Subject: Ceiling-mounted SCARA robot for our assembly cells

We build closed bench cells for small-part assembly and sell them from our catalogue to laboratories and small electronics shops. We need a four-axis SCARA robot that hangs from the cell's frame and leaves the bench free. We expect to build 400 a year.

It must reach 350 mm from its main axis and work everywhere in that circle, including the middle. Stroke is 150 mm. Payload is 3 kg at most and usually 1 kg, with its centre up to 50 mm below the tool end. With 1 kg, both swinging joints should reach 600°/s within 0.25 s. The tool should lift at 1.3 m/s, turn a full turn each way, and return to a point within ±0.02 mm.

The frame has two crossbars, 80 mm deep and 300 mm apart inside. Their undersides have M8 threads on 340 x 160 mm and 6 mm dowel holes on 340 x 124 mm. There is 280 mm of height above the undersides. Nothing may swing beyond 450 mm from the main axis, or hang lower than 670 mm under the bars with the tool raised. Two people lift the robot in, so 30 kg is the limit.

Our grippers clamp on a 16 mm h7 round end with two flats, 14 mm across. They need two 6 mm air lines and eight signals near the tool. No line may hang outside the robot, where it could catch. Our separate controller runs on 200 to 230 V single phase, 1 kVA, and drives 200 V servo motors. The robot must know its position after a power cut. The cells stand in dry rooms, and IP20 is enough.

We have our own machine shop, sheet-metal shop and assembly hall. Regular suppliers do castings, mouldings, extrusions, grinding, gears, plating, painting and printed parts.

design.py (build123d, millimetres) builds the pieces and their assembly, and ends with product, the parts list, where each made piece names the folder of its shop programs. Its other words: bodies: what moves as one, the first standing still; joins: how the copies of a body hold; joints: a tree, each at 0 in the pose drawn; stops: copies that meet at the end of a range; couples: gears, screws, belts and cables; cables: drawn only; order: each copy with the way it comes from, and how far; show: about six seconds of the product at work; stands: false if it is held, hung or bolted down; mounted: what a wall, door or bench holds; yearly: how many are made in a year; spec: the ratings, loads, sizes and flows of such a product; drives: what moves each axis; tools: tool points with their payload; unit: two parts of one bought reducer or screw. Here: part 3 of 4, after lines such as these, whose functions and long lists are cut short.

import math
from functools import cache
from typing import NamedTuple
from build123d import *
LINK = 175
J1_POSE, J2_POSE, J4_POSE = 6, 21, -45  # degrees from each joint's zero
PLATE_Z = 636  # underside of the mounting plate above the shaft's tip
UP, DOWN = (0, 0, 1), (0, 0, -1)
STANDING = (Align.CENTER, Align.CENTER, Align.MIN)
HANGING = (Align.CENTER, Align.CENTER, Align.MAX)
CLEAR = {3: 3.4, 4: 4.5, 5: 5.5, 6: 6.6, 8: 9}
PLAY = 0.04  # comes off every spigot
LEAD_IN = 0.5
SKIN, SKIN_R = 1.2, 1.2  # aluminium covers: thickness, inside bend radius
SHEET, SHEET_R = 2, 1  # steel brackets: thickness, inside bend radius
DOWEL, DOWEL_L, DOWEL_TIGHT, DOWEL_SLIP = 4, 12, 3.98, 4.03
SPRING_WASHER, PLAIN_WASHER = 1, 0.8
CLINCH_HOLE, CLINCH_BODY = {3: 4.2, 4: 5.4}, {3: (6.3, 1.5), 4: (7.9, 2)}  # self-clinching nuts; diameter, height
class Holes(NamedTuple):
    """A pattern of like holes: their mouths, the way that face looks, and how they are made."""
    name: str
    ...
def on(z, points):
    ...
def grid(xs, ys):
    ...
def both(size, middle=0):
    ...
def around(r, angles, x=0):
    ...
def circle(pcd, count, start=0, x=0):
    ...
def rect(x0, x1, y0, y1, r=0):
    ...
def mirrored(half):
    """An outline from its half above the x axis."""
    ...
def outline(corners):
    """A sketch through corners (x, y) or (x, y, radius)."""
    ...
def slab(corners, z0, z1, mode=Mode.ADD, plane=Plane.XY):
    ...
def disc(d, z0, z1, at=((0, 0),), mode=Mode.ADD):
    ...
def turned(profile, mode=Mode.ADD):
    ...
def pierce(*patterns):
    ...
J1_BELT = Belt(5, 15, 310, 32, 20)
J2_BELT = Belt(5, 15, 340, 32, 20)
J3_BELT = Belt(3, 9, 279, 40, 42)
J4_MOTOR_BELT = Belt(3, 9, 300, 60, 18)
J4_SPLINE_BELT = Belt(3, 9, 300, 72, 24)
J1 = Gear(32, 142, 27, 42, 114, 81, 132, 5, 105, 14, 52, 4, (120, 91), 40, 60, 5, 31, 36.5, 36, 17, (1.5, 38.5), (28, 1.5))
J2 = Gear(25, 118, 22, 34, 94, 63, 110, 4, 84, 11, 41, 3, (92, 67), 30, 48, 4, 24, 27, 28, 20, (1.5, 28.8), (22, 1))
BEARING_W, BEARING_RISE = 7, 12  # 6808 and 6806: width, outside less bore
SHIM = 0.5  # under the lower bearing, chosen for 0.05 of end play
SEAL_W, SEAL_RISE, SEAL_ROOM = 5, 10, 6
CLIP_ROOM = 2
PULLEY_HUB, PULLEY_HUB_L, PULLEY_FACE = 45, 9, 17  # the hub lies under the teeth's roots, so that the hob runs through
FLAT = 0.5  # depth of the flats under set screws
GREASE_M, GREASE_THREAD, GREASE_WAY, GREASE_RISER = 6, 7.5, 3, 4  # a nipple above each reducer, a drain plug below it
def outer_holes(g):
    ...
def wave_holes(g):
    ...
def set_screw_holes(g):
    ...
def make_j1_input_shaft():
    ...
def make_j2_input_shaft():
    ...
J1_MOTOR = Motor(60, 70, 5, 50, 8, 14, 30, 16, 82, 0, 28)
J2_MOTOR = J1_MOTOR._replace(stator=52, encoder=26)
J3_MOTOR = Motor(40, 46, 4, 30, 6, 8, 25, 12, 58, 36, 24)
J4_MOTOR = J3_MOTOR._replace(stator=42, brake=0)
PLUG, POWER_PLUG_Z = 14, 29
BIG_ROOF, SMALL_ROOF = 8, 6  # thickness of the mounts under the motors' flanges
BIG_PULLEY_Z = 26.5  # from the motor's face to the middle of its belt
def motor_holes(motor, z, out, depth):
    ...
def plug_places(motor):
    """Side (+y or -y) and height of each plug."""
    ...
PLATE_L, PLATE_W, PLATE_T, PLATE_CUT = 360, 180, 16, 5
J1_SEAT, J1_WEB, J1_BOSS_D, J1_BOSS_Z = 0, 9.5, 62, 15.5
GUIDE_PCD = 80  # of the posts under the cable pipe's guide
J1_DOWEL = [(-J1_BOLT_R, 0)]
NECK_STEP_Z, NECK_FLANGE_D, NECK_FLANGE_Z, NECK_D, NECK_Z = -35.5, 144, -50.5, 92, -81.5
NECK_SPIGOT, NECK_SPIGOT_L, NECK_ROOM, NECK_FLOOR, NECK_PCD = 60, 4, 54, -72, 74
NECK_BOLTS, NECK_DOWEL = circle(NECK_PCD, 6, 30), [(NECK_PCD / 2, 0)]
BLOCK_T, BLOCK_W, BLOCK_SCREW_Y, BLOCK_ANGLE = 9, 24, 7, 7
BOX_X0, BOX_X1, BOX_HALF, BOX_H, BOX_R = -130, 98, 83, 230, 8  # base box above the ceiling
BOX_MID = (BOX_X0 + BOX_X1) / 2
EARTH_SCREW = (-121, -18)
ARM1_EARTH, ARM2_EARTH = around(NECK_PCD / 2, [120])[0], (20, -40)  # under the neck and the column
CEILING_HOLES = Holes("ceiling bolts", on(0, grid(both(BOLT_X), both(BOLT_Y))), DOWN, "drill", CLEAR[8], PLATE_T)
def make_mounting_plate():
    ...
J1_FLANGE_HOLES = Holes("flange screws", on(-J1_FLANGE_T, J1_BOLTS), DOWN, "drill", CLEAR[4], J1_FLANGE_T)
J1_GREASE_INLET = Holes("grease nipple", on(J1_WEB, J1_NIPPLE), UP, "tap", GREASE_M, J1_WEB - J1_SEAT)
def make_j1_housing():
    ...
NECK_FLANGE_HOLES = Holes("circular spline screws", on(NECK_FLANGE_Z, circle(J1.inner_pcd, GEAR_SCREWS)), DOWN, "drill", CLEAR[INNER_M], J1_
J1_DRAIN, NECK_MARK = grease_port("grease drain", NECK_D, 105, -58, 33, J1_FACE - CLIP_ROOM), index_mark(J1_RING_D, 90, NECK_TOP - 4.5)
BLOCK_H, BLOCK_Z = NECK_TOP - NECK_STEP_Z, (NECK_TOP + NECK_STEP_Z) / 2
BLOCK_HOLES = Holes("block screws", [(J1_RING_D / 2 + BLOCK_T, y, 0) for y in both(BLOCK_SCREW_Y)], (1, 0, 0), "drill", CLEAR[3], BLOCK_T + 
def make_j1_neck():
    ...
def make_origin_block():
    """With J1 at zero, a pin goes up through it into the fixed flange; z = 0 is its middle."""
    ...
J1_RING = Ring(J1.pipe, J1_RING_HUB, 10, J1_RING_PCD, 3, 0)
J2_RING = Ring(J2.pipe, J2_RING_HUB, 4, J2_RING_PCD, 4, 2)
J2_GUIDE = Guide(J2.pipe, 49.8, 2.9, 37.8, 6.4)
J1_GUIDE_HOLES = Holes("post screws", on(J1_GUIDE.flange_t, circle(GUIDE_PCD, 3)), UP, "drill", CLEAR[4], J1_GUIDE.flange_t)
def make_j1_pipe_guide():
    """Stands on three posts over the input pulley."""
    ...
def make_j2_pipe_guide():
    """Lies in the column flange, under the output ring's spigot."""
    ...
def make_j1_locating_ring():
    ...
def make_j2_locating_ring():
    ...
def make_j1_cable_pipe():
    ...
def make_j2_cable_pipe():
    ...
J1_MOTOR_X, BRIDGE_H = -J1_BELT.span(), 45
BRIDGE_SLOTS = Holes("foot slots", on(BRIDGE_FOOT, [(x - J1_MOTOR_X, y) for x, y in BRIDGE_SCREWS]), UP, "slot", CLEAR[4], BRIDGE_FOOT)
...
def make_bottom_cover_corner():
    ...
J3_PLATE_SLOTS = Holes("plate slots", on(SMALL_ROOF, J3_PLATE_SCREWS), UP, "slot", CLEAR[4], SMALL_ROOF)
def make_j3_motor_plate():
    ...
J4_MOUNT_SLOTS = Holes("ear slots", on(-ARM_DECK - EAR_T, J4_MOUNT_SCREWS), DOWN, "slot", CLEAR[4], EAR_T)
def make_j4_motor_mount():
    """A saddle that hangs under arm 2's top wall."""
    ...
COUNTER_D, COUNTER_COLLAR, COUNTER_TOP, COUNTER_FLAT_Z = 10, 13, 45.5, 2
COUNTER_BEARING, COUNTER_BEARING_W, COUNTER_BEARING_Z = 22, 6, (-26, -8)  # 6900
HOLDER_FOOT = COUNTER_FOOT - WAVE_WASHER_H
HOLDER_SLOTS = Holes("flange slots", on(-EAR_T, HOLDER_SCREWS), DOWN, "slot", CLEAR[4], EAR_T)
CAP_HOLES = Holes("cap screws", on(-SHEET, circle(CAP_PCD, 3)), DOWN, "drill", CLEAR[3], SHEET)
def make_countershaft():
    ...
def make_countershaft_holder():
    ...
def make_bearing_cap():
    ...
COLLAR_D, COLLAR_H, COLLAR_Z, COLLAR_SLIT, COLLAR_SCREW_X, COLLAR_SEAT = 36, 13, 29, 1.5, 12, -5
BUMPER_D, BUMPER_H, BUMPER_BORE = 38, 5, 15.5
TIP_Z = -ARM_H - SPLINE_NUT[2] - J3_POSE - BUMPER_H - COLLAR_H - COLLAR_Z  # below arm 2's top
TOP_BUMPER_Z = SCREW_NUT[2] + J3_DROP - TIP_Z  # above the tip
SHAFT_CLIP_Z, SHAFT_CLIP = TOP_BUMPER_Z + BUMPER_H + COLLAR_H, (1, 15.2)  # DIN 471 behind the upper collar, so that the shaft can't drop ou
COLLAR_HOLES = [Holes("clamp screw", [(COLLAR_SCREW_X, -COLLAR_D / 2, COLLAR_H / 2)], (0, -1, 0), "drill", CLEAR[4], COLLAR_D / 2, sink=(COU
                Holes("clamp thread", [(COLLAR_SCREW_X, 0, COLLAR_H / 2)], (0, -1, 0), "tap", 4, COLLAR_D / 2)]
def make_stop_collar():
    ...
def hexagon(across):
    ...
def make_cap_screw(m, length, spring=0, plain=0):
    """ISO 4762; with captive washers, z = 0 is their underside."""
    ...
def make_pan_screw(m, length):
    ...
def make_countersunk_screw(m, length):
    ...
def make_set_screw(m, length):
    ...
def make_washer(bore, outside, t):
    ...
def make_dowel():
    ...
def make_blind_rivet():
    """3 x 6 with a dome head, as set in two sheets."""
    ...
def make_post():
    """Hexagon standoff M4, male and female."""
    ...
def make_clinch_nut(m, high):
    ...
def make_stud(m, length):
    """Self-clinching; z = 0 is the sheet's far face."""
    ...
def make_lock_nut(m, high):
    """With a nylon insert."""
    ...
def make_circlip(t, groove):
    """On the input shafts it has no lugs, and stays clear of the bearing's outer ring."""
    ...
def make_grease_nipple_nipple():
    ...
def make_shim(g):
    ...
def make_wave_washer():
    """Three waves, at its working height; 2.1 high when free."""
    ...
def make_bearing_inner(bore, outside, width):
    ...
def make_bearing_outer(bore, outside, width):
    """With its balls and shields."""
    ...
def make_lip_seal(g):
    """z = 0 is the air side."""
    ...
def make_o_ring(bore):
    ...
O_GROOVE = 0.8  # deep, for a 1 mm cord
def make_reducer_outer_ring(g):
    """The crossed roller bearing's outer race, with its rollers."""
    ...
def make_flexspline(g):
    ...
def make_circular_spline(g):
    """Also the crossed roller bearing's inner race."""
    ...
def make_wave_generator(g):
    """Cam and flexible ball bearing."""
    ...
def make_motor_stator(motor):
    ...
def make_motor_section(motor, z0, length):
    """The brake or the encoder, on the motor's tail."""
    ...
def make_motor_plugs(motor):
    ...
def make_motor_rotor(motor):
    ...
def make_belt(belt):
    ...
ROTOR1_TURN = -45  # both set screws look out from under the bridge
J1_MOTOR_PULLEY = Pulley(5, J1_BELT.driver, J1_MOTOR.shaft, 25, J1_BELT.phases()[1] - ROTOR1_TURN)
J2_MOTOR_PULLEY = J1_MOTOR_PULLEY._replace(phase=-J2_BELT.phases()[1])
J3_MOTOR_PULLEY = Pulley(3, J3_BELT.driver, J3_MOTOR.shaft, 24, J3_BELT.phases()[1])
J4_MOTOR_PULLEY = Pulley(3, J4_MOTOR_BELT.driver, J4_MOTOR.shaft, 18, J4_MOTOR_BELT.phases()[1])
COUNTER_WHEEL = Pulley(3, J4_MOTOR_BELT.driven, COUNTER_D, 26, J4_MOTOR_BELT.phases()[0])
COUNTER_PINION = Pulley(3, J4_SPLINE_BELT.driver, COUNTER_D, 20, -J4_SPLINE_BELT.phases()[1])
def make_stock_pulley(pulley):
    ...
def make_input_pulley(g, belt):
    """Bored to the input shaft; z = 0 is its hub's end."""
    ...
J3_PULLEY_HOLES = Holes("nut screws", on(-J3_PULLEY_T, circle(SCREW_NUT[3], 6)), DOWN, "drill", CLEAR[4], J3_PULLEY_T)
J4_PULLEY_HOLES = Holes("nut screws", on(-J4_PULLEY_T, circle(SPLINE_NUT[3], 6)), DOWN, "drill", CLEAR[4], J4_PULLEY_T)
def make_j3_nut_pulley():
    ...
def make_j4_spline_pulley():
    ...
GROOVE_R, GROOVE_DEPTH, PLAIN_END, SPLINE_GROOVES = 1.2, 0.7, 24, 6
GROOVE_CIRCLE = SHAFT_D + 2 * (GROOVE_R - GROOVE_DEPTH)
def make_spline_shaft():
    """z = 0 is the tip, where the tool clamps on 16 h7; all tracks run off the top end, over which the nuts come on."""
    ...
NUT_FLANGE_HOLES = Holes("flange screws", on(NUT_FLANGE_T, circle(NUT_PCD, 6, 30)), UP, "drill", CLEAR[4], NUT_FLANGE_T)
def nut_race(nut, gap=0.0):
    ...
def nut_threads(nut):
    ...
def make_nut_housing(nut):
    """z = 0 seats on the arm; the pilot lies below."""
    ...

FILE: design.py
def make_rotary_nut(nut, spline=False):
    with BuildPart() as part:
        turned([(0, nut[2]), (nut[0] - PLAY, nut[2], 1), (nut[0] - PLAY, -nut[1], LEAD_IN), (0, -nut[1])])
        turned(nut_race(nut))
        disc(SHAFT_D + 0.06, -nut[1], nut[2], mode=Mode.SUBTRACT)
        if spline:  # the rows of balls
            disc(2 * GROOVE_R - 0.48, 5 - nut[1], nut[2] - 5, circle(GROOVE_CIRCLE, SPLINE_GROOVES, -45))
        pierce(nut_threads(nut))
    return part.part


# ---------------------------------------------------------------- bought: connectors, cells and harness parts
SOCKET_FLANGE_T, SOCKET_TAIL, BULKHEAD_L, PANEL_NUT_T = 5, 12, 16, 4


def make_connector(columns, rows, contact, key_x):
    """Bulkhead housing with its insert; z = 0 is the panel's outer face."""
    with BuildPart() as connector:
        slab(rect(-20, 20, -31.5, 31.5, 3), 0, SOCKET_FLANGE_T)
        slab(rect(-15, 15, -23, 23, 4), SOCKET_FLANGE_T, 27)
        with Locations(Plane((0, 0, 17), z_dir=(1, 0, 0))):  # pins for the plug's latch
            Cylinder(3, 38)
        slab(rect(-12.5, 12.5, -20.5, 20.5, 2), 15, 27, Mode.SUBTRACT)
        slab(rect(*both(SOCKET_CUT[0] - 1), *both(SOCKET_CUT[1] - 1), 2), -SOCKET_TAIL, 23)
        slab(rect(*both(2, key_x), 16, 19), 15, 23, Mode.SUBTRACT)  # keyway
        with Locations((0, 0, 23)):
            with GridLocations(18 / columns, 30 / rows, columns, rows):
                Cylinder(contact / 2, 7, align=HANGING, mode=Mode.SUBTRACT)
        disc(CLEAR[3], 0, SOCKET_FLANGE_T, SOCKET_SCREWS, Mode.SUBTRACT)
    return connector.part


def make_bulkhead(d, bore):
    """z = 0 is the panel's face; the thread points to -z."""
    with BuildPart() as body:
        extrude(hexagon(d + 3), amount=4)
        turned([(0, 12), (d - 1, 12, LEAD_IN), (d - 1, 0), (d, 0), (d, -BULKHEAD_L, LEAD_IN), (0, -BULKHEAD_L)])
        disc(bore, -BULKHEAD_L, 12, mode=Mode.SUBTRACT)
    return body.part


def make_panel_nut(d):
    with BuildPart() as nut:
        extrude(hexagon(d + 3), amount=PANEL_NUT_T)
        disc(d, 0, PANEL_NUT_T, mode=Mode.SUBTRACT)
    return nut.part


def make_grommet():
    """Blind; z = 0 is the plate's outer face."""
    with BuildPart() as grommet:
        lip = [(7.5, 1), (7.5, GROMMET_H, 1), (GROMMET_D / 2, GROMMET_H, 2.5), (GROMMET_D / 2, 0), (GROMMET_HOLE / 2, 0), (GROMMET_HOLE / 2, -SKIN), (GROMMET_HOLE / 2 + 2, -SKIN), (GROMMET_HOLE / 2 - 1, -4), (7.5, -4), (7.5, 0)]
        revolve(Plane.XZ * outline([(0, 1), *lip, (0, 0)]), Axis.Z)
    return grommet.part


def make_cable_bush():
    """Snaps into arm 2's top wall; z = 0 is the wall's top."""
    bore, rim = CABLE_HOLE - 2, CABLE_HOLE + 1.6
    with BuildPart() as bush:
        turned([(bore, 1, 0.4), (rim, 1, 0.4), (rim, 0), (CABLE_HOLE, 0), (CABLE_HOLE, -ARM_DECK), (CABLE_HOLE + 0.8, -ARM_DECK), (CABLE_HOLE - 0.6, -ARM_DECK - 2), (bore, -ARM_DECK - 2, 0.3)])
        for turn in (0, 90):
            Box(rim, 2, ARM_DECK + 2, rotation=(0, 0, turn), align=HANGING, mode=Mode.SUBTRACT)
    return bush.part


def make_lead_grommet():
    """z = 0 is the sheet's top."""
    bore, rim = LEAD_WAY - 3, LEAD_WAY + 4
    with BuildPart() as grommet:
        turned([(bore, 1.5, 0.5), (rim, 1.5, 0.5), (rim, 0), (LEAD_WAY, 0), (LEAD_WAY, -SHEET), (rim - 1, -SHEET), (LEAD_WAY - 0.5, -SHEET - 2), (bore, -SHEET - 2, 0.5)])
    return grommet.part


# The junction in arm 1, where the looms meet; z = 0 is its foot. Each line has a keyed plug of its own, slim enough for the cable pipes.
# It stands under the top lid; the plugs lie 6 mm apart and their rows 7.5, and the lower row is mated first.
JUNCTION_HALF_L, JUNCTION_PITCH, JUNCTION_ROWS = 7, 15, (5.5, 21)
JUNCTION_H = sum(JUNCTION_ROWS)
LINE_PLUG, LINE_PLUG_L = (9, 8), 8
JUNCTION_WAYS = {line: ((k - 2.5) * JUNCTION_PITCH, z) for z, row in zip(JUNCTION_ROWS, (("J2 encoder", "air 1", "hand", "earth", "air 2", "J2 power"),
                 (None, "J3 encoder", "J4 encoder", "J4 power", "J3 power", "J3 brake"))) for k, line in enumerate(row) if line}
JUNCTION_HOLES = Holes("junction screws", on(JUNCTION_H, grid([0], both(JUNCTION_SCREW_Y))), UP, "drill", CLEAR[3], JUNCTION_H)


def make_junction_block():
    with BuildPart() as block:
        slab(rect(*both(JUNCTION_HALF_L), *both(2.5 * JUNCTION_PITCH + LINE_PLUG[0] / 2 + 1), 1), 0, JUNCTION_H)
        pierce(JUNCTION_HOLES)
    return block.part


def make_junction_plugs():
    """Both looms' plugs, and the air lines' collets."""
    with BuildPart() as plugs:
        for start in (JUNCTION_HALF_L, -JUNCTION_HALF_L - LINE_PLUG_L):
            for line, (y, z) in JUNCTION_WAYS.items():
                if line.startswith("air"):
                    with Locations(Plane((start, y, z), z_dir=(1, 0, 0))):
                        Cylinder(LINE_PLUG[0] / 2, LINE_PLUG_L, align=STANDING)
                else:
                    slab(rect(*both(LINE_PLUG[0] / 2, y), *both(LINE_PLUG[1] / 2, z), 1), start, start + LINE_PLUG_L, plane=Plane.YZ)
    return plugs.part


def make_cell():
    with BuildPart() as cell:
        turned([(0, 0), (CELL_D, 0, 0.4), (CELL_D, CELL_L, 0.4), (0, CELL_L)])
    return cell.part


HOLDER_T = 2.5
CELL_HOLDER_HOLES = Holes("holder screws", on(HOLDER_T, grid(both(HOLDER_SCREW_X), [0])), UP, "drill", CLEAR[3], HOLDER_T)


def make_cell_holder():
    with BuildPart() as holder:
        slab(rect(*both(HOLDER_SCREW_X + 5), *both(1.5 * CELL_PITCH + 1), 2), 0, HOLDER_T)
        slab(rect(-15, 15, *both(1.5 * CELL_PITCH + 1)), HOLDER_T, CELL_AXIS + 3)
        with Locations(*[Plane((0, k * CELL_PITCH, CELL_AXIS), z_dir=(1, 0, 0)) for k in (-1, 0, 1)]):
            Cylinder(CELL_D / 2, 30, mode=Mode.SUBTRACT)
        pierce(CELL_HOLDER_HOLES)
    return holder.part


def make_cable_tie(bundle, plate=SHEET, width=TIE_W):
    """Round the harness, through a plate that lies on its -x side."""
    back, out = -bundle - plate, bundle + TIE_T
    with BuildPart() as tie:
        slab(mirrored([(back - TIE_T, out, TIE_T), (out, out, out - 0.5)]), *both(width / 2))
        slab(mirrored([(back, bundle), (bundle, bundle, bundle - 0.5)]), *both(width / 2), Mode.SUBTRACT)
        slab(rect(back - 1.25 * width, back - 0.5, *both(0.8 * width), 1), *both(0.8 * width))  # head
    return tie.part


BARREL_END = (0, -14, 2.2)


def make_ring_terminal():
    with BuildPart() as terminal:
        disc(8.5, 0, 0.8)
        slab(rect(-2, 2, -12, 0), 0, 0.8)
        with Locations(Plane((0, -7, 2.2), z_dir=(0, -1, 0))):
            Cylinder(2.1, 7, align=STANDING)
        disc(4.3, 0, 0.8, mode=Mode.SUBTRACT)
    return terminal.part


# ---------------------------------------------------------------- frames
FLIP, TURN_OVER = Rot(180, 0, 0), Rot(0, 180, 0)


def facing(x, y, out):
    """Stands a flat piece upright, with its z outward."""
    return Plane((x, y, 0), x_dir=Vector(UP).cross(Vector(out)), z_dir=out).location


def seats(frame, *patterns, lift=0):
    """Where the heads of a pattern's screws bear."""
    return [frame * Plane(p, z_dir=h.out).location * Pos(0, 0, lift - (h.sink[1] if len(h.sink) == 2 else 0)) for h in patterns for p in h.at]


def spots(frame, points, z=0):
    return [frame * Pos(x, y, z) for x, y in points]


BASE = Pos(0, 0, PLATE_Z)
BOX = BASE * Pos(0, 0, PLATE_T)
END_WALLS = [BOX * Pos(BOX_X0, 0, 0), BOX * Pos(BOX_X1, 0, 0) * Rot(0, 0, 180)]
SIDE_COVERS = [BOX * facing(BOX_MID, s * BOX_HALF, (0, s, 0)) for s in (-1, 1)]
CLEATS = [BOX * Pos(BOX_MID, 0, 0) * Rot(0, 0, a) for a in (0, 180)]
PANEL, BATTERY = BOX * facing(BOX_X0, 0, (-1, 0, 0)), BOX * facing(BOX_X1, 0, (1, 0, 0))
BOARD, CELLS = BATTERY * Pos(0, BOARD_Z, -STANDOFF_L) * FLIP, BATTERY * Pos(0, CELL_Z, 0) * TURN_OVER
GUIDE1 = BOX * Pos(0, 0, POST_L)
BRIDGE = BOX * Pos(J1_MOTOR_X, 0, 0)
GEAR1, MOTOR1 = BASE * Pos(0, 0, J1_SEAT), BRIDGE * Pos(0, 0, BRIDGE_H)

NECK = BASE * Rot(0, 0, J1_POSE)
BLOCK = NECK * Rot(0, 0, BLOCK_ANGLE) * Pos(0, 0, BLOCK_Z)
RING1 = NECK * Pos(0, 0, NECK_FLOOR) * FLIP
ARM1 = NECK * Pos(0, 0, NECK_Z)
UNDER1 = ARM1 * Pos(0, 0, -ARM_H)
PARTITION = ARM1 * Pos(0, 0, PARTITION_Z)
RING2 = PARTITION * Pos(-LINK, 0, SHEET) * Rot(0, 0, 60)
JUNCTION = PARTITION * Pos(JUNCTION_X, 0, SHEET)
MOUNT2 = UNDER1 * Pos(J2_MOTOR_X, 0, 0)
POD_CORNERS = [UNDER1 * Pos(POD_CORNER[0], s * POD_CORNER[1], 0) * Rot(0, 0, a) for s, a in ((1, 90), (-1, 180))]
ELBOW = UNDER1 * Pos(-LINK, 0, 0)
GEAR2, MOTOR2 = ELBOW * Pos(0, 0, J2_SEAT), MOUNT2 * TURN_OVER

TURNED = ELBOW * Rot(0, 0, J2_POSE)
GUIDE2 = TURNED * Pos(0, 0, GUIDE_STEP + J2_GUIDE.flange_t) * FLIP
ARM2 = TURNED * Pos(0, 0, COLUMN_FOOT)
UNDER2 = ARM2 * Pos(0, 0, -ARM_H)
NOSES, TAILS = [[arm * facing(ends[k], 0, (way, 0, 0)) for arm, ends in ((ARM1, ARM1_X), (ARM2, ARM2_X))] for k, way in ((0, -1), (1, 1))]
HOOD, TRAY, COUNTER = ARM2 * Pos(HOOD_X, 0, 0), UNDER2 * Pos(HOOD_X, 0, 0), UNDER2 * Pos(COUNTER_X, 0, 0)
TRAY_CORNERS = [TRAY * Pos(u * TRAY_CORNER[0], v * TRAY_CORNER[1], 0) * Rot(0, 0, 90 * k) for k, (u, v) in enumerate(((1, 1), (-1, 1), (-1, -1), (1, -1)))]
PLATE3, MOUNT4 = ARM2 * Pos(J3_MOTOR_X, 0, 0), ARM2 * Pos(J4_MOTOR_X, 0, 0)
GUARDS, STAYS = [PLATE3 * Rot(0, 0, a) for a in (180, 0)], spots(PLATE3, grid([0], both(GUARD_SCREW_Y)))
GUARD_TIES = [place * Rot(0, -90, 0) for place in spots(PLATE3, grid([GUARD_TIE_X], both(GUARD_TIE_Y)), GUARD_FLOOR + LEAD_BUNDLE)]
STAY_TIES = [stay * Pos(STAY_X - LEAD_BUNDLE, 0, STAY_TIE_Z) * Rot(0, 0, 180) for stay in STAYS]
MOTOR3, MOTOR4 = PLATE3 * Pos(0, 0, SMALL_ROOF), MOUNT4 * Pos(0, 0, J4_MOTOR_Z)
UPPER_NUT, LOWER_NUT = ARM2 * Pos(-LINK, 0, 0), UNDER2 * Pos(-LINK, 0, 0) * FLIP
SPLINE = LOWER_NUT * Rot(0, 0, -J4_POSE)
TOOL = UPPER_NUT * Pos(0, 0, TIP_Z) * Rot(0, 0, J4_POSE)
COLLARS = [TOOL * Pos(0, 0, z) for z in (COLLAR_Z, TOP_BUMPER_Z + BUMPER_H)]
EARTHS = [BOX * Pos(*EARTH_SCREW, 0) * Rot(0, 0, 90), ARM1 * Pos(*ARM1_EARTH, -ARM1_DECK) * FLIP * Rot(0, 0, -90), ARM2 * Pos(*ARM2_EARTH, -ARM_DECK) * FLIP]

INPUT_PULLEY1, INPUT_PULLEY2 = GEAR1 * Pos(0, 0, J1.pulley_z), GEAR2 * Pos(0, 0, J2.pulley_z)
NUT_PULLEY3, NUT_PULLEY4 = UPPER_NUT * Pos(0, 0, -SCREW_NUT[1]), SPLINE * Pos(0, 0, -SPLINE_NUT[1])
ROTOR1 = MOTOR1 * Rot(0, 0, ROTOR1_TURN)
MOTOR_PULLEY1, MOTOR_PULLEY2 = [rotor * Pos(0, 0, -BIG_PULLEY_Z) for rotor in (ROTOR1, MOTOR2)]
MOTOR_PULLEY3, MOTOR_PULLEY4 = PLATE3 * Pos(0, 0, J3_BELT_Z), MOUNT4 * Pos(0, 0, J4_MOTOR_BELT_Z)
WHEEL, PINION = ARM2 * Pos(COUNTER_X, 0, J4_MOTOR_BELT_Z), ARM2 * Pos(COUNTER_X, 0, J4_SPLINE_BELT_Z) * FLIP
BEARINGS1, BEARINGS2 = [[gear, gear * Pos(0, 0, -g.depth - CLIP_ROOM - BEARING_W)] for gear, g in ((GEAR1, J1), (GEAR2, J2))]

SEALS1, SEALS2 = [[upper * Pos(0, 0, BEARING_W + SEAL_ROOM) * FLIP, lower * Pos(0, 0, -SHIM - SEAL_ROOM)] for upper, lower in (BEARINGS1, BEARINGS2)]
NIPPLES = seats(BASE, J1_GREASE_INLET) + seats(ELBOW, J2_GREASE_INLET[0])
COUNTER_BEARINGS = [COUNTER * Pos(0, 0, z) for z in COUNTER_BEARING_Z]


# ---------------------------------------------------------------- screws, rivets and dowels
class Fixing(NamedTuple):
    kind: str
    m: int
    length: float
    places: list

    def fitted(self):
        part = FIXING_KINDS[self.kind](self.m, self.length)
        return [place * part for place in self.places]


# Screws without a spring washer, and all set screws, go in with medium threadlocker; it is not among the joins
CAP, PAN, SUNK, GRUB, PIN, CLINCH, STUD, NYLOC = "ISO4762", "ISO7045", "ISO10642", "ISO4026", "ISO2338", "CLINCH", "STUD", "ISO10511"
LOCKED, SLOTTED, RIVET = "cap screw with captive spring washer", "cap screw with captive spring and plain washers", "blind rivet"
CAPTIVE = {LOCKED: (SPRING_WASHER,), SLOTTED: (SPRING_WASHER, PLAIN_WASHER)}
FIXING_KINDS = {CAP: make_cap_screw, PAN: make_pan_screw, SUNK: make_countersunk_screw, GRUB: make_set_screw, PIN: lambda d, length: make_dowel(), CLINCH: make_clinch_nut,
                STUD: make_stud, NYLOC: make_lock_nut, RIVET: lambda d, length: make_blind_rivet(),
                **{kind: lambda m, length, washers=washers: make_cap_screw(m, length, *washers) for kind, washers in CAPTIVE.items()}}
GRUB_L, WASHER_T, LOCK_WASHER_T, TERMINAL_T = 5, 1.6, 2, 0.8


def grub_screws(frame, g):
    return Fixing(GRUB, 4, GRUB_L, seats(frame, *set_screw_holes(g), lift=(g.pulley_seat - PULLEY_HUB) / 2 - FLAT + GRUB_L))


def hub_screws(frame, pulley):
    """The first bears on the small shafts' flat."""
    flats = (FLAT * (pulley.pitch == 3), 0)
    return Fixing(GRUB, 4, GRUB_L, [seats(frame, h, lift=(pulley.bore - pulley.hub) / 2 - flat + GRUB_L)[0] for h, flat in zip(pulley.threads(), flats)])


def motor_screws(frame, motor):
    return Fixing(LOCKED, motor.m, 2 * motor.flange_t, seats(frame, motor_holes(motor, motor.flange_t, UP, 0)))


def cover_screws(frames, *patterns, length=8):
    return Fixing(PAN, 4, length, [place for frame in frames for place in seats(frame, *patterns)])


def clinch_nuts(m, frames, *patterns):
    return Fixing(CLINCH, m, CLINCH_BODY[m][1], [place * FLIP for frame in frames for h in patterns for place in seats(frame, h, lift=-h.depth)])


def dowels(frame, points, z):
    return Fixing(PIN, DOWEL, DOWEL_L, spots(frame, points, z - DOWEL_L / 2))


FIXINGS = {
    "Ceiling bolt": Fixing(CAP, 8, 30, seats(BASE, CEILING_HOLES, lift=WASHER_T + LOCK_WASHER_T)),
    "J1 wave screw": Fixing(CAP, 4, 12, seats(GEAR1, wave_holes(J1))),
    "J1 reducer screw": Fixing(CAP, 5, 35, seats(GEAR1, outer_holes(J1))),
    "J1 output screw": Fixing(LOCKED, 4, 20, seats(NECK, NECK_FLANGE_HOLES)),
    "J1 set screw": grub_screws(INPUT_PULLEY1, J1),
    "J1 ring screw": Fixing(PAN, 3, 8, seats(RING1, J1_RING.holes())),
    "J1 drain plug": Fixing(GRUB, GREASE_M, GREASE_M, seats(NECK, J1_DRAIN[0])),
    "Guide screw": cover_screws([GUIDE1], J1_GUIDE_HOLES, length=10),
    "Origin block screw": Fixing(CAP, 3, 8, seats(BLOCK, BLOCK_HOLES)),
    "J1 dowel": dowels(BASE, J1_DOWEL, 0),
    "J1 flange screw": Fixing(LOCKED, 4, 20, seats(BASE, J1_FLANGE_HOLES)),
    "J1 motor screw": motor_screws(MOTOR1, J1_MOTOR),
    "Bridge screw": Fixing(SLOTTED, 4, 16, seats(BRIDGE, BRIDGE_SLOTS)),
    "Earth screw": Fixing(LOCKED, 4, 8, [place * Pos(0, 0, TERMINAL_T) for place in EARTHS]),
    "End wall screw": cover_screws(END_WALLS, END_WALL_FOOT),
    "Cleat screw": cover_screws(CLEATS, CLEAT_HOLE),
    "Connector screw": Fixing(PAN, 3, 10, seats(PANEL, SOCKET_NUTS, lift=SOCKET_FLANGE_T)),
    "Board screw": Fixing(PAN, 3, 6, seats(BOARD, BOARD_HOLES)),
    "Cell holder stud": Fixing(STUD, 3, 10, [place * FLIP for place in seats(BATTERY, STUD_HOLES)]),
    "Cell holder nut": Fixing(NYLOC, 3, 4, seats(CELLS, CELL_HOLDER_HOLES)),
    "Panel screw": cover_screws([PANEL, BATTERY], PANEL_HOLES),
    "Hanger screw": cover_screws([BOX], HANGER_HOLES),
    "Base lid screw": cover_screws([BOX], LID_HOLES),
    "Side cover screw": cover_screws(SIDE_COVERS, SIDE_COVER_HOLES),
    "Neck dowel": dowels(ARM1, NECK_DOWEL, 0),
    "Neck screw": Fixing(CAP, 6, 25, seats(ARM1, ARM1_NECK_HOLES)),
    "J2 wave screw": Fixing(CAP, 3, 10, seats(GEAR2, wave_holes(J2))),
    "J2 reducer screw": Fixing(CAP, 4, 30, seats(GEAR2, outer_holes(J2))),
    "J2 output screw": Fixing(CAP, 4, 16, seats(TURNED, J2_SPLINE_HOLES)),
    "J2 set screw": grub_screws(INPUT_PULLEY2, J2),
    "J2 drain plug": Fixing(GRUB, GREASE_M, GREASE_M, seats(TURNED, J2_DRAIN[0])),
    "J2 dowel": dowels(ELBOW, J2_DOWEL, 0),
    "J2 housing screw": Fixing(CAP, 5, 16, seats(ARM1, ARM1_J2_HOLES)),
    "J2 motor screw": motor_screws(MOTOR2, J2_MOTOR),
    "J2 mount screw": Fixing(SLOTTED, 4, 14, seats(MOUNT2, J2_MOUNT_SLOTS)),
    "Partition screw": cover_screws([PARTITION], PARTITION_HOLES._replace(at=PARTITION_HOLES.at[:2]), SADDLE_HOLES, length=10),
    "Junction screw": Fixing(PAN, 3, 30, seats(JUNCTION, JUNCTION_HOLES)),
    "J2 ring screw": Fixing(PAN, 3, 8, seats(RING2, J2_RING.holes())),
    "Top lid screw": cover_screws([ARM1], TOP_LID_HOLES),
    "Pod rivet": Fixing(RIVET, 3, 6, seats(UNDER1, *POD_RIVETS)),
    "Pod lid rivet": Fixing(RIVET, 3, 6, seats(UNDER1, *POD_LID_RIVETS)),
    "Pod screw": cover_screws([UNDER1], POD_LID_HOLES),
    "Arm 1 nose screw": cover_screws(NOSES[:1], NOSE_HOLES, length=10),
    "Arm 1 tail screw": cover_screws(TAILS[:1], TAIL_HOLES),
    "Flange dowel": dowels(TURNED, FLANGE_DOWEL, J2_OUTPUT_Z),
    "Flange screw": Fixing(CAP, 5, 16, seats(TURNED, FLANGE_RING_HOLES)),
    "Column head dowel": dowels(TURNED, COLUMN_DOWELS, COLUMN_TOP),
    "Column head screw": Fixing(CAP, 6, 20, seats(TURNED, FLANGE_COLUMN_HOLES)),
    "Anchor screw": Fixing(SUNK, 3, 8, seats(ARM2, COLUMN_SIDE_HOLES)),
    "Column foot dowel": dowels(ARM2, COLUMN_DOWELS, 0),
    "Column foot screw": Fixing(CAP, 6, 20, seats(ARM2, ARM2_COLUMN_HOLES)),
    "Spline housing screw": Fixing(CAP, 4, 12, seats(LOWER_NUT, NUT_FLANGE_HOLES)),
    "Spline pulley screw": Fixing(CAP, 4, 12, seats(NUT_PULLEY4, J4_PULLEY_HOLES)),
    "Bearing cap screw": Fixing(CAP, 3, 8, seats(COUNTER * Pos(0, 0, HOLDER_FOOT), CAP_HOLES)),
    "Holder screw": Fixing(SLOTTED, 4, 14, seats(COUNTER, HOLDER_SLOTS)),
    "Nut pulley screw": Fixing(CAP, 4, 20, seats(NUT_PULLEY3, J3_PULLEY_HOLES)),
    "Nut housing screw": Fixing(CAP, 4, 12, seats(UPPER_NUT, NUT_FLANGE_HOLES)),
    "Lead guard screw": cover_screws(STAYS, STAY_HOLES, length=12),
    "J3 motor screw": motor_screws(MOTOR3, J3_MOTOR),
    "J3 plate screw": Fixing(SLOTTED, 4, 14, seats(PLATE3, J3_PLATE_SLOTS)),
    "J4 motor screw": motor_screws(MOTOR4, J4_MOTOR),
    "J4 mount screw": Fixing(SLOTTED, 4, 14, seats(MOUNT4, J4_MOUNT_SLOTS)),
    "J1 motor pulley screw": hub_screws(MOTOR_PULLEY1, J1_MOTOR_PULLEY),
    "J2 motor pulley screw": hub_screws(MOTOR_PULLEY2, J2_MOTOR_PULLEY),
    "J3 motor pulley screw": hub_screws(MOTOR_PULLEY3, J3_MOTOR_PULLEY),
    "J4 motor pulley screw": hub_screws(MOTOR_PULLEY4, J4_MOTOR_PULLEY),
    "Counter wheel screw": hub_screws(WHEEL, COUNTER_WHEEL),
    "Counter pinion screw": hub_screws(PINION, COUNTER_PINION),
    "Collar screw": Fixing(CAP, 4, 16, [place for collar in COLLARS for place in seats(collar, COLLAR_HOLES[0])]),
    "Shaft cover screw": cover_screws([HOOD], HOOD_FLANGE_HOLES),
    "Bottom cover rivet": Fixing(RIVET, 3, 6, seats(TRAY, *TRAY_RIVETS)),
    "Hose clip screw": Fixing(PAN, 4, 8, [TRAY * Pos(*HOSE_SCREW, -TRAY_DEPTH) * FLIP]),
    "Bottom cover screw": cover_screws(TRAY_CORNERS, TRAY_FOOT_HOLE),
    "Tool bracket screw": cover_screws(TAILS[1:], TOOL_BRACKET_HOLES),
    "Elbow plate screw": cover_screws([UNDER2], ELBOW_HOLES),
    "Arm 2 nose screw": cover_screws(NOSES[1:], NOSE_HOLES, length=10),
    "Arm 2 tail screw": cover_screws(TAILS[1:], TAIL_HOLES),
    "End wall nut": clinch_nuts(4, END_WALLS, *END_WALL_NUTS),
    "Base lid nut": clinch_nuts(4, [BOX], *LID_NUTS),
    "Cleat nut": clinch_nuts(4, CLEATS, CLEAT_NUT),
    "Hanger nut": clinch_nuts(4, [BOX], HANGER_NUTS),
    "Connector nut": clinch_nuts(3, [PANEL], SOCKET_NUTS),
    "Partition nut": clinch_nuts(3, [PARTITION], PARTITION_NUTS),
    "Anchor nut": clinch_nuts(3, [ARM2], ANCHOR_NUTS),
    "Tool bracket nut": clinch_nuts(4, [ARM2], TOOL_BRACKET_NUTS),
    "Lead guard nut": clinch_nuts(4, GUARDS, GUARD_NUTS),
    "Hose clip nut": Fixing(CLINCH, 4, CLINCH_BODY[4][1], [TRAY * Pos(*HOSE_SCREW, SKIN - TRAY_DEPTH)]),
}

if __name__ == "__main__":
    end_wall, side_cover, cleat, nose_cover = make_base_end_wall(), make_base_side_cover(), make_base_cleat(), make_nose_cover()
    pod_corner, tray_corner, collar = make_pod_corner(), make_bottom_cover_corner(), make_stop_collar()
    guard, stay, lead_tie = make_lead_guard(), make_lead_stay(), make_cable_tie(LEAD_BUNDLE, SKIN, LEAD_TIE_W)
    union, union_nut, bumper = make_bulkhead(UNION_D, 6), make_panel_nut(UNION_D), make_washer(BUMPER_BORE, BUMPER_D, BUMPER_H)
    size1, size2 = [(g.journal, g.journal + BEARING_RISE, BEARING_W) for g in (J1, J2)]
    size4 = (COUNTER_D, COUNTER_BEARING, COUNTER_BEARING_W)
    assembly = Compound(children=[
        BASE * make_mounting_plate(),  # Mounting plate-1
        *[place * make_washer(8.4, 16, WASHER_T) for place in seats(BASE, CEILING_HOLES)],  # Ceiling washer
        *[place * make_washer(8.1, 14.8, LOCK_WASHER_T) for place in seats(BASE, CEILING_HOLES, lift=WASHER_T)],  # Ceiling spring washer
        *[place * end_wall for place in END_WALLS],  # Base end wall
        *[place * side_cover for place in SIDE_COVERS],  # Base side cover
        *[place * cleat for place in CLEATS],  # Base cleat
        BOX * make_base_lid(),  # Base lid-1
        BOX * make_harness_hanger(),  # Harness hanger-1
        BOX * Pos(0, 0, HANGER_TIE_Z) * Rot(0, 0, -90) * make_cable_tie(J1_BUNDLE),  # Base tie-1
        *[place * make_ring_terminal() for place in EARTHS],  # Earth terminal
        PANEL * make_connector_panel(),  # Connector panel-1
        PANEL * Pos(*SOCKET_AT[0], SHEET) * make_connector(3, 6, 2.5, -4),  # Power connector-1
        PANEL * Pos(*SOCKET_AT[1], SHEET) * make_connector(4, 8, 1.5, 4),  # Signal connector-1
        *[place * union for place in spots(PANEL, AIR_AT, SHEET)],  # Air inlet
        *[place * union_nut for place in spots(PANEL, AIR_AT, -PANEL_NUT_T)],  # Air inlet nut
        BATTERY * make_battery_cover(),  # Battery cover-1
        *[place * FLIP * make_washer(3, STANDOFF_HOLES.d, STANDOFF_L) for place in seats(END_WALLS[1], STANDOFF_HOLES)],  # Board standoff
        BOARD * make_battery_board(),  # Battery board-1
        CELLS * make_cell_holder(),  # Cell holder-1
        *[CELLS * Pos(-CELL_L / 2, k * CELL_PITCH, CELL_AXIS) * Rot(0, 90, 0) * make_cell() for k in (-1, 0, 1)],  # Backup cell

        BRIDGE * make_j1_motor_bridge(),  # J1 motor bridge-1
        MOTOR1 * make_motor_stator(J1_MOTOR),  # J1 stator-1
        ROTOR1 * make_motor_rotor(J1_MOTOR),  # J1 rotor-1
        MOTOR1 * make_motor_section(J1_MOTOR, J1_MOTOR.stator, J1_MOTOR.encoder),  # J1 encoder-1
        MOTOR1 * make_motor_plugs(J1_MOTOR),  # J1 motor plugs-1
        MOTOR_PULLEY1 * make_stock_pulley(J1_MOTOR_PULLEY),  # J1 motor pulley-1
        BOX * Pos(0, 0, BRIDGE_H - BIG_PULLEY_Z) * Rot(0, 0, 180) * make_belt(J1_BELT),  # J1 belt-1
        BASE * make_j1_housing(),  # J1 housing-1
        GEAR1 * make_reducer_outer_ring(J1),  # J1 outer race-1
        GEAR1 * make_flexspline(J1),  # J1 flexspline-1
        GEAR1 * make_wave_generator(J1),  # J1 wave generator-1
        GEAR1 * Rot(0, 0, J1_POSE) * make_circular_spline(J1),  # J1 circular spline-1
        GEAR1 * make_j1_input_shaft(),  # J1 input shaft-1
        INPUT_PULLEY1 * make_input_pulley(J1, J1_BELT),  # J1 input pulley-1
        GEAR1 * Pos(0, 0, -J1.depth - CLIP_ROOM) * make_circlip(*J1.circlip),  # J1 circlip-1
        *[place * make_bearing_inner(*size1) for place in BEARINGS1],  # J1 bearing inner
        *[place * make_bearing_outer(*size1) for place in BEARINGS1],  # J1 bearing outer
        BEARINGS1[1] * Pos(0, 0, -SHIM) * make_shim(J1),  # J1 shim-1
        *[place * make_lip_seal(J1) for place in SEALS1],  # J1 lip seal
        GEAR1 * Pos(0, 0, -O_GROOVE / 2) * make_o_ring(J1.o_rings[0]),  # J1 seat O-ring-1
        GEAR1 * Pos(0, 0, O_GROOVE / 2 - J1.depth) * make_o_ring(J1.o_rings[1]),  # J1 output O-ring-1
        NECK * make_j1_neck(),  # J1 neck-1
        BLOCK * make_origin_block(),  # Origin block-1
        RING1 * make_j1_locating_ring(),  # J1 locating ring-1
        RING1 * Pos(0, 0, J1_RING.stop) * make_j1_cable_pipe(),  # J1 cable pipe-1
        *[place * make_post() for place in spots(BOX, circle(GUIDE_PCD, 3))],  # Guide post
        GUIDE1 * make_j1_pipe_guide(),  # J1 pipe guide-1
        *[place * make_grease_nipple_nipple() for place in NIPPLES],  # Grease nipple

        ARM1 * make_arm_1_body(),  # Arm 1 body-1
        ARM1 * make_top_lid(),  # Top lid-1
        *[place * nose_cover for place in NOSES],  # Nose cover
        TAILS[0] * make_arm_1_tail_cover(),  # Arm 1 tail cover-1
        *[place * make_post() for place in spots(ARM1, PARTITION_POSTS, FLOOR)],  # Partition post
        PARTITION * make_belt_partition(),  # Belt partition-1
        PARTITION * make_harness_saddle(),  # Harness saddle-1
        ARM1 * Pos(ARM_TIE_X, 0, BUNDLE_Z) * Rot(0, -90, 0) * make_cable_tie(J2_BUNDLE),  # Arm tie-1
        ARM1 * Pos(NECK_TIE_X, 0, NECK_TIE_Z) * Rot(0, -90, 0) * make_cable_tie(J1_BUNDLE),  # Neck tie-1
        JUNCTION * make_junction_block(),  # Junction block-1
        JUNCTION * make_junction_plugs(),  # Junction plugs-1
        *[place * make_lead_grommet() for place in spots(PARTITION, LEAD_WAYS, SHEET)],  # Lead grommet
        RING2 * make_j2_locating_ring(),  # J2 locating ring-1
        RING2 * Pos(0, 0, J2_RING.stop) * make_j2_cable_pipe(),  # J2 cable pipe-1
        UNDER1 * make_pod_lid(),  # Pod lid-1
        UNDER1 * make_pod_shell(),  # Pod shell-1
        UNDER1 * make_pod_back(),  # Pod back-1
        *[place * pod_corner for place in POD_CORNERS],  # Pod corner
        MOUNT2 * make_j2_motor_mount(),  # J2 motor mount-1
        MOTOR2 * make_motor_stator(J2_MOTOR),  # J2 stator-1
        MOTOR2 * make_motor_rotor(J2_MOTOR),  # J2 rotor-1
        MOTOR2 * make_motor_section(J2_MOTOR, J2_MOTOR.stator, J2_MOTOR.encoder),  # J2 encoder-1
        MOTOR2 * make_motor_plugs(J2_MOTOR),  # J2 motor plugs-1
        MOTOR_PULLEY2 * make_stock_pulley(J2_MOTOR_PULLEY),  # J2 motor pulley-1
        ELBOW * Pos(0, 0, BIG_PULLEY_Z) * make_belt(J2_BELT),  # J2 belt-1
        ELBOW * make_j2_housing(),  # J2 housing-1
        GEAR2 * make_reducer_outer_ring(J2),  # J2 outer race-1
        GEAR2 * make_flexspline(J2),  # J2 flexspline-1
        GEAR2 * make_wave_generator(J2),  # J2 wave generator-1
        GEAR2 * Rot(0, 0, J2_POSE) * make_circular_spline(J2),  # J2 circular spline-1
        GEAR2 * make_j2_input_shaft(),  # J2 input shaft-1
        INPUT_PULLEY2 * make_input_pulley(J2, J2_BELT),  # J2 input pulley-1
        GEAR2 * Pos(0, 0, -J2.depth - CLIP_ROOM) * make_circlip(*J2.circlip),  # J2 circlip-1
        *[place * make_bearing_inner(*size2) for place in BEARINGS2],  # J2 bearing inner
        *[place * make_bearing_outer(*size2) for place in BEARINGS2],  # J2 bearing outer
        BEARINGS2[1] * Pos(0, 0, -SHIM) * make_shim(J2),  # J2 shim-1
        *[place * make_lip_seal(J2) for place in SEALS2],  # J2 lip seal
        GEAR2 * Pos(0, 0, -O_GROOVE / 2) * make_o_ring(J2.o_rings[0]),  # J2 seat O-ring-1
        GEAR2 * Pos(0, 0, O_GROOVE / 2 - J2.depth) * make_o_ring(J2.o_rings[1]),  # J2 output O-ring-1
        TURNED * make_j2_output_ring(),  # J2 output ring-1
        TURNED * make_column_flange(),  # Column flange-1
        GUIDE2 * make_j2_pipe_guide(),  # J2 pipe guide-1
        ARM2 * make_column(),  # Column-1
        ARM2 * make_harness_anchor(),  # Harness anchor-1
        ARM2 * Pos(0, 0, ANCHOR_TIE_Z) * make_cable_tie(J2_BUNDLE),  # Column tie-1

        ARM2 * make_arm_2_body(),  # Arm 2 body-1
        *[place * make_cable_bush() for place in spots(ARM2, CABLE_WAYS)],  # Cable bush
        *[place * guard for place in GUARDS],  # Lead guard
        *[place * stay for place in STAYS],  # Lead stay

        *[place * lead_tie for place in GUARD_TIES + STAY_TIES],  # Lead tie
        TAILS[1] * make_arm_2_tail_cover(),  # Arm 2 tail cover-1
        ARM2 * make_tool_line_bracket(),  # Tool line bracket-1
        *[place * union for place in spots(ARM2, GROMMETS[::2], TOOL_SHELF_Z)],  # Air outlet
        *[place * union_nut for place in spots(ARM2, GROMMETS[::2], TOOL_SHELF_Z - SHEET - PANEL_NUT_T)],  # Air outlet nut
        ARM2 * Pos(*GROMMETS[1], TOOL_SHELF_Z) * make_bulkhead(HAND_SOCKET_D, 8),  # Hand socket-1
        ARM2 * Pos(*GROMMETS[1], TOOL_SHELF_Z - SHEET - PANEL_NUT_T) * make_panel_nut(HAND_SOCKET_D),  # Hand socket nut-1
        UNDER2 * make_elbow_plate(),  # Elbow plate-1
        *[place * FLIP * make_grommet() for place in spots(UNDER2, GROMMETS, -SKIN)],  # Grommet
        HOOD * make_shaft_cover_flange(),  # Shaft cover flange-1
        HOOD * make_shaft_cover_shell(),  # Shaft cover shell-1
        HOOD * make_shaft_cover_back(),  # Shaft cover back-1
        TRAY * make_bottom_cover(),  # Bottom cover-1
        *[place * tray_corner for place in TRAY_CORNERS],  # Bottom cover corner

        PLATE3 * make_j3_motor_plate(),  # J3 motor plate-1
        MOTOR3 * make_motor_stator(J3_MOTOR),  # J3 stator-1
        MOTOR3 * make_motor_rotor(J3_MOTOR),  # J3 rotor-1
        MOTOR3 * make_motor_section(J3_MOTOR, J3_MOTOR.stator, J3_MOTOR.brake),  # J3 brake-1
        MOTOR3 * make_motor_section(J3_MOTOR, J3_MOTOR.stator + J3_MOTOR.brake, J3_MOTOR.encoder),  # J3 encoder-1
        MOTOR3 * make_motor_plugs(J3_MOTOR),  # J3 motor plugs-1
        MOTOR_PULLEY3 * make_stock_pulley(J3_MOTOR_PULLEY),  # J3 motor pulley-1
        UPPER_NUT * Pos(0, 0, J3_BELT_Z) * make_belt(J3_BELT),  # J3 belt-1
        NUT_PULLEY3 * make_j3_nut_pulley(),  # J3 nut pulley-1
        UPPER_NUT * make_nut_housing(SCREW_NUT),  # Screw nut housing-1
        UPPER_NUT * make_rotary_nut(SCREW_NUT),  # Screw nut-1
        MOUNT4 * make_j4_motor_mount(),  # J4 motor mount-1
        MOTOR4 * make_motor_stator(J4_MOTOR),  # J4 stator-1
        MOTOR4 * make_motor_rotor(J4_MOTOR),  # J4 rotor-1
        MOTOR4 * make_motor_section(J4_MOTOR, J4_MOTOR.stator, J4_MOTOR.encoder),  # J4 encoder-1
        MOTOR4 * make_motor_plugs(J4_MOTOR),  # J4 motor plugs-1
        MOTOR_PULLEY4 * make_stock_pulley(J4_MOTOR_PULLEY),  # J4 motor pulley-1
        WHEEL * make_belt(J4_MOTOR_BELT),  # J4 motor belt-1
        COUNTER * make_countershaft_holder(),  # Countershaft holder-1
        COUNTER * make_countershaft(),  # Countershaft-1
        COUNTER * Pos(0, 0, HOLDER_FOOT) * make_bearing_cap(),  # Bearing cap-1
        COUNTER * Pos(0, 0, HOLDER_FOOT) * make_wave_washer(),  # Wave washer-1
        *[place * make_bearing_inner(*size4) for place in COUNTER_BEARINGS],  # Counter bearing inner
        *[place * make_bearing_outer(*size4) for place in COUNTER_BEARINGS],  # Counter bearing outer
        WHEEL * make_stock_pulley(COUNTER_WHEEL),  # Counter wheel-1
        PINION * make_stock_pulley(COUNTER_PINION),  # Counter pinion-1
        UPPER_NUT * Pos(0, 0, J4_SPLINE_BELT_Z) * make_belt(J4_SPLINE_BELT),  # J4 spline belt-1
        NUT_PULLEY4 * make_j4_spline_pulley(),  # J4 spline pulley-1
        LOWER_NUT * make_nut_housing(SPLINE_NUT),  # Spline nut housing-1
        SPLINE * make_rotary_nut(SPLINE_NUT, spline=True),  # Spline nut-1
        TOOL * make_spline_shaft(),  # Spline shaft-1
        *[place * collar for place in COLLARS],  # Stop collar
        *[TOOL * Pos(0, 0, z) * bumper for z in (COLLAR_Z + COLLAR_H, TOP_BUMPER_Z)],  # Bumper
        TOOL * Pos(0, 0, SHAFT_CLIP_Z) * make_circlip(*SHAFT_CLIP),  # Shaft circlip-1

        *FIXINGS["Ceiling bolt"].fitted(),  # Ceiling bolt
        *FIXINGS["J1 wave screw"].fitted(),  # J1 wave screw
        *FIXINGS["J1 reducer screw"].fitted(),  # J1 reducer screw
        *FIXINGS["J1 output screw"].fitted(),  # J1 output screw
        *FIXINGS["J1 set screw"].fitted(),  # J1 set screw
        *FIXINGS["J1 ring screw"].fitted(),  # J1 ring screw
        *FIXINGS["J1 drain plug"].fitted(),  # J1 drain plug
        *FIXINGS["Guide screw"].fitted(),  # Guide screw
        *FIXINGS["Origin block screw"].fitted(),  # Origin block screw
        *FIXINGS["J1 dowel"].fitted(),  # J1 dowel
        *FIXINGS["J1 flange screw"].fitted(),  # J1 flange screw
        *FIXINGS["J1 motor screw"].fitted(),  # J1 motor screw
        *FIXINGS["Bridge screw"].fitted(),  # Bridge screw
        *FIXINGS["Earth screw"].fitted(),  # Earth screw
        *FIXINGS["End wall screw"].fitted(),  # End wall screw
        *FIXINGS["Cleat screw"].fitted(),  # Cleat screw
        *FIXINGS["Connector screw"].fitted(),  # Connector screw
        *FIXINGS["Board screw"].fitted(),  # Board screw
        *FIXINGS["Cell holder stud"].fitted(),  # Cell holder stud
        *FIXINGS["Cell holder nut"].fitted(),  # Cell holder nut
        *FIXINGS["Panel screw"].fitted(),  # Panel screw
        *FIXINGS["Hanger screw"].fitted(),  # Hanger screw
        *FIXINGS["Base lid screw"].fitted(),  # Base lid screw
        *FIXINGS["Side cover screw"].fitted(),  # Side cover screw
        *FIXINGS["Neck dowel"].fitted(),  # Neck dowel
        *FIXINGS["Neck screw"].fitted(),  # Neck screw
        *FIXINGS["J2 wave screw"].fitted(),  # J2 wave screw
        *FIXINGS["J2 reducer screw"].fitted(),  # J2 reducer screw
        *FIXINGS["J2 output screw"].fitted(),  # J2 output screw
        *FIXINGS["J2 set screw"].fitted(),  # J2 set screw
        *FIXINGS["J2 drain plug"].fitted(),  # J2 drain plug
        *FIXINGS["J2 dowel"].fitted(),  # J2 dowel
        *FIXINGS["J2 housing screw"].fitted(),  # J2 housing screw
        *FIXINGS["J2 motor screw"].fitted(),  # J2 motor screw
        *FIXINGS["J2 mount screw"].fitted(),  # J2 mount screw
        *FIXINGS["Partition screw"].fitted(),  # Partition screw
        *FIXINGS["Junction screw"].fitted(),  # Junction screw
        *FIXINGS["J2 ring screw"].fitted(),  # J2 ring screw
        *FIXINGS["Top lid screw"].fitted(),  # Top lid screw
        *FIXINGS["Pod rivet"].fitted(),  # Pod rivet
        *FIXINGS["Pod lid rivet"].fitted(),  # Pod lid rivet
        *FIXINGS["Pod screw"].fitted(),  # Pod screw
        *FIXINGS["Arm 1 nose screw"].fitted(),  # Arm 1 nose screw
        *FIXINGS["Arm 1 tail screw"].fitted(),  # Arm 1 tail screw
        *FIXINGS["Flange dowel"].fitted(),  # Flange dowel
        *FIXINGS["Flange screw"].fitted(),  # Flange screw
        *FIXINGS["Column head dowel"].fitted(),  # Column head dowel
        *FIXINGS["Column head screw"].fitted(),  # Column head screw
        *FIXINGS["Anchor screw"].fitted(),  # Anchor screw
        *FIXINGS["Column foot dowel"].fitted(),  # Column foot dowel
        *FIXINGS["Column foot screw"].fitted(),  # Column foot screw
        *FIXINGS["Spline housing screw"].fitted(),  # Spline housing screw
        *FIXINGS["Spline pulley screw"].fitted(),  # Spline pulley screw
        *FIXINGS["Bearing cap screw"].fitted(),  # Bearing cap screw
        *FIXINGS["Holder screw"].fitted(),  # Holder screw
        *FIXINGS["Nut pulley screw"].fitted(),  # Nut pulley screw
        *FIXINGS["Nut housing screw"].fitted(),  # Nut housing screw
        *FIXINGS["Lead guard screw"].fitted(),  # Lead guard screw
        *FIXINGS["J3 motor screw"].fitted(),  # J3 motor screw
        *FIXINGS["J3 plate screw"].fitted(),  # J3 plate screw
        *FIXINGS["J4 motor screw"].fitted(),  # J4 motor screw
        *FIXINGS["J4 mount screw"].fitted(),  # J4 mount screw
        *FIXINGS["J1 motor pulley screw"].fitted(),  # J1 motor pulley screw
        *FIXINGS["J2 motor pulley screw"].fitted(),  # J2 motor pulley screw
        *FIXINGS["J3 motor pulley screw"].fitted(),  # J3 motor pulley screw
        *FIXINGS["J4 motor pulley screw"].fitted(),  # J4 motor pulley screw
        *FIXINGS["Counter wheel screw"].fitted(),  # Counter wheel screw
        *FIXINGS["Counter pinion screw"].fitted(),  # Counter pinion screw
        *FIXINGS["Collar screw"].fitted(),  # Collar screw
        *FIXINGS["Shaft cover screw"].fitted(),  # Shaft cover screw
        *FIXINGS["Bottom cover rivet"].fitted(),  # Bottom cover rivet
        *FIXINGS["Hose clip screw"].fitted(),  # Hose clip screw
        *FIXINGS["Bottom cover screw"].fitted(),  # Bottom cover screw
        *FIXINGS["Tool bracket screw"].fitted(),  # Tool bracket screw
        *FIXINGS["Elbow plate screw"].fitted(),  # Elbow plate screw
        *FIXINGS["Arm 2 nose screw"].fitted(),  # Arm 2 nose screw
        *FIXINGS["Arm 2 tail screw"].fitted(),  # Arm 2 tail screw
        *FIXINGS["End wall nut"].fitted(),  # End wall nut
        *FIXINGS["Base lid nut"].fitted(),  # Base lid nut
        *FIXINGS["Cleat nut"].fitted(),  # Cleat nut
        *FIXINGS["Hanger nut"].fitted(),  # Hanger nut
        *FIXINGS["Connector nut"].fitted(),  # Connector nut
        *FIXINGS["Partition nut"].fitted(),  # Partition nut
        *FIXINGS["Anchor nut"].fitted(),  # Anchor nut
        *FIXINGS["Tool bracket nut"].fitted(),  # Tool bracket nut
        *FIXINGS["Lead guard nut"].fitted(),  # Lead guard nut
        *FIXINGS["Hose clip nut"].fitted(),  # Hose clip nut
    ])


# ---------------------------------------------------------------- harness
# Two finished looms meet at the junction in arm 1: the upper comes from the base through J1, the lower goes through J2 to arm 2.
# For a new belt, that joint's loom is unplugged there, under the top lid, and its plugs go through the belt's loop; those of the upper come up the J1 pipe one by one.
# Through the joints each line is a group of loose, fine-stranded ETFE cores in a braided sleeve, greased; a moulded sheath would not bear the twist.
# The lines lie free in the pipes and twist from tie to tie, over 330 mm at J1 and 270 at J2; a full twist shortens them by under 2 mm, which the bends in arm 1 give.
BEND = 3.5  # radius, in cable diameters
BUNDLE_R, BUNDLE_SHIFT = 6.7, -2.7  # the lines that pass both joints lie in a ring, which in J1 makes room for three more
RING_PLACES = {**{line: around(BUNDLE_R, [angle])[0] for line, angle in (("hand", 0), ("air 2", 62), ("J3 power", 136), ("J4 power", 172), ("J4 encoder", -150), ("J3 encoder", -110), ("air 1", -62))},
               "J3 brake": around(8.2, [110])[0], "earth": (0, 0)}
J1_PLACES = {**{line: (u + BUNDLE_SHIFT, v) for line, (u, v) in RING_PLACES.items()}, "J2 power": (7.5, 6.5), "J2 encoder": (7.5, -6.5), "arm 1 earth": (-1.5, 10.5)}
J4_LOOP_X, J4_LOOP_Y, J4_LOOP_Z = -35, 8, (46, 98)  # spare length, with which the J4 motor comes down to be unplugged
PANEL_BACK, FAN_X, CROWN_Z, RISER_X = BOX_X0 - SHEET + SOCKET_TAIL, -40, 205, 60  # in the base the lines arch over their tie
J3_RISER_X, NOSEWARD = J3_MOTOR_X + STAY_X - LEAD_BUNDLE - 1, (-1, 0, 0)
POWER, SIGNAL, AIR, RED, EARTHING = "black plastic", "dark grey plastic", "blue plastic", "red plastic", "green plastic"


def point(frame, x=0, y=0, z=0):
    return (frame * Pos(x, y, z)).position


def numbers(vector):
    return [round(c, 3) for c in vector]


def heading(frame, way=UP):
    return numbers(point(frame, *way) - point(frame))


def leg(body, frame, *points):
    return [(body, point(frame, *p), None) for p in points]


def aimed(body, frame, way, *points):
    """Points that a line passes in one direction; between them it finds its own curve."""
    return [(body, point(frame, *p), Vector(heading(frame, way))) for p in points]


def cable(d, finish, *legs):
    """A run through the legs' corners, each rounded to the bend radius."""
    way, through = [corner for part in legs for corner in part], []
    runs = [(b[1] - a[1]).normalized() for a, b in zip(way, way[1:])]
    for k, (body, p, aim) in enumerate(way):
        before, after = (aim, aim) if aim else (runs[max(k - 1, 0)], runs[min(k, len(runs) - 1)])
        reach = BEND * d * math.tan(math.radians(before.get_angle(after)) / 2)
        ends = [(p - before * reach, before), (p + after * reach, after)] if reach > 1 else [(p, before + after)]
        through += [[body, numbers(q), numbers(course.normalized())] for q, course in ends]
    return {"d": d, "finish": finish, "through": through}


def from_panel(line, y, z, x=PANEL_BACK):
    u, v = J1_PLACES[line]
    return aimed("base", BOX, (1, 0, 0), (x, y, z), (FAN_X, v, CROWN_Z + u)) + leg("base", BOX, (u, v, CROWN_Z + u))


def on_board(plug, reach=0):
    return point(BOX.inverse() * BOARD, *plug, BOARD_T + BOARD_PLUG_H + reach)


def from_board(line, plug, lane, over=20):
    (u, v), (x, y, z), level = J1_PLACES[line], on_board(plug), HANGER_TIE_Z + over
    return leg("base", BOX, (x, y, z), (RISER_X, y, z), (RISER_X, y, z + 45), (RISER_X, lane, level), (u, lane, level), (u, v, level))


def through_j1(line):
    """From the tie in the base to the first tie in arm 1."""
    u, v = J1_PLACES[line]
    return leg("base", BOX, (u, v, HANGER_TIE_Z - TIE_W)) + leg("arm 1", ARM1, (u, v, NECK_TIE_Z - u)) + aimed("arm 1", ARM1, NOSEWARD, (NECK_TIE_X - TIE_W / 2, v, NECK_TIE_Z - u))


def junction(line, side):
    return aimed("arm 1", JUNCTION, NOSEWARD, (side * (JUNCTION_HALF_L + LINE_PLUG_L), *JUNCTION_WAYS[line]))


def fanned(before, after):
    """Joins two parallel runs by two like arcs."""
    (body, a, way), (_, b, _) = before[-1], after[0]
    chord = (b - a).normalized()
    return before + [(body, (a + b) / 2, chord * 2 * chord.dot(way) - way)] + after


def through_j2(line):
    """From the junction to under the tie in the column."""
    u, v = RING_PLACES[line]
    across = aimed("arm 1", ARM1, NOSEWARD, (ARM_TIE_X + TIE_W / 2, v, BUNDLE_Z - u)) + leg("arm 1", ARM1, (u - LINK, v, BUNDLE_Z - u), (u - LINK, v, BUNDLE_Z - 40))
    return fanned(junction(line, -1), across) + aimed("arm 2", ARM2, DOWN, (u, v, ANCHOR_TIE_Z + TIE_W), (u, v, ANCHOR_TIE_Z - TIE_W))


def in_two(line, d, finish, source, onward):
    """A line of the upper loom, and the one that takes it on from the junction."""
    return [cable(d, finish, source, fanned(through_j1(line), junction(line, 1))), cable(d, finish, through_j2(line) if line in RING_PLACES else junction(line, -1), onward)]


def plug_z(motor, name):
    return plug_places(motor)[name][1]


def to_j2_motor(name):
    side, z = plug_places(J2_MOTOR)[name]
    (x, y), low = LEAD_WAYS[side > 0], FLOOR + 8
    run = aimed("arm 1", ARM1, DOWN, (x - 1, y + 2.5 * side, PARTITION_Z - 6)) + aimed("arm 1", ARM1, (1, 0, 0), (x + 16, side * NOTCH_Y, low))
    run += leg("arm 1", ARM1, (J2_MOTOR_X, side * NOTCH_Y, low))
    return run + leg("arm 1", MOTOR2, (0, side * NOTCH_Y, z - PLUG / 2))


def to_j3_motor(name, drop, lane):
    """Out to the guard's tie, through its duct, and up the bush to the stay's tie and the plug."""
    side, height = plug_places(J3_MOTOR)[name]
    tied, riser, z, top = side * GUARD_TIE_Y + lane, side * GUARD_SCREW_Y + lane, GUARD_FLOOR + LEAD_BUNDLE, SMALL_ROOF + height
    corners = [(*drop, z), (drop[0] - 16, tied, z), (J3_MOTOR_X + GUARD_HALF_L, tied, z), (J3_MOTOR_X, riser, z), (J3_RISER_X, riser, z), (J3_RISER_X, riser, top),
               (J3_MOTOR_X - PLUG / 2, side * (J3_MOTOR.side + J3_MOTOR.plug) / 2, top)]
    return aimed("arm 2", ARM2, DOWN, (*drop, 38)) + leg("arm 2", ARM2, *corners)


def to_j4_motor(name):
    side, z = plug_places(J4_MOTOR)[name]
    x, y = 2.5 - PLUG / 2, side * (J4_MOTOR.side / 2 + J4_MOTOR.plug - 2.5)
    loop = [(*RING_PLACES[f"J4 {name}"], J4_LOOP_Z[0]), *[(J4_LOOP_X, side * J4_LOOP_Y, height) for height in J4_LOOP_Z], (J4_MOTOR_X + x, y, J4_LOOP_Z[1])]
    return leg("arm 2", ARM2, *loop) + leg("arm 2", MOTOR4, (x, y, z + PLUG / 2))


def to_tool_bracket(x, y):
    near = y * 27 / GROMMET_PITCH
    return aimed("arm 2", ARM2, DOWN, (x, near, 25), (x, near, -10), (x, y, TOOL_SHELF_Z + 12))


def to_terminal(body, frame, height):
    _, y, z = BARREL_END
    return leg(body, frame, (0, y - 14, height), (0, y - 14, z), BARREL_END)
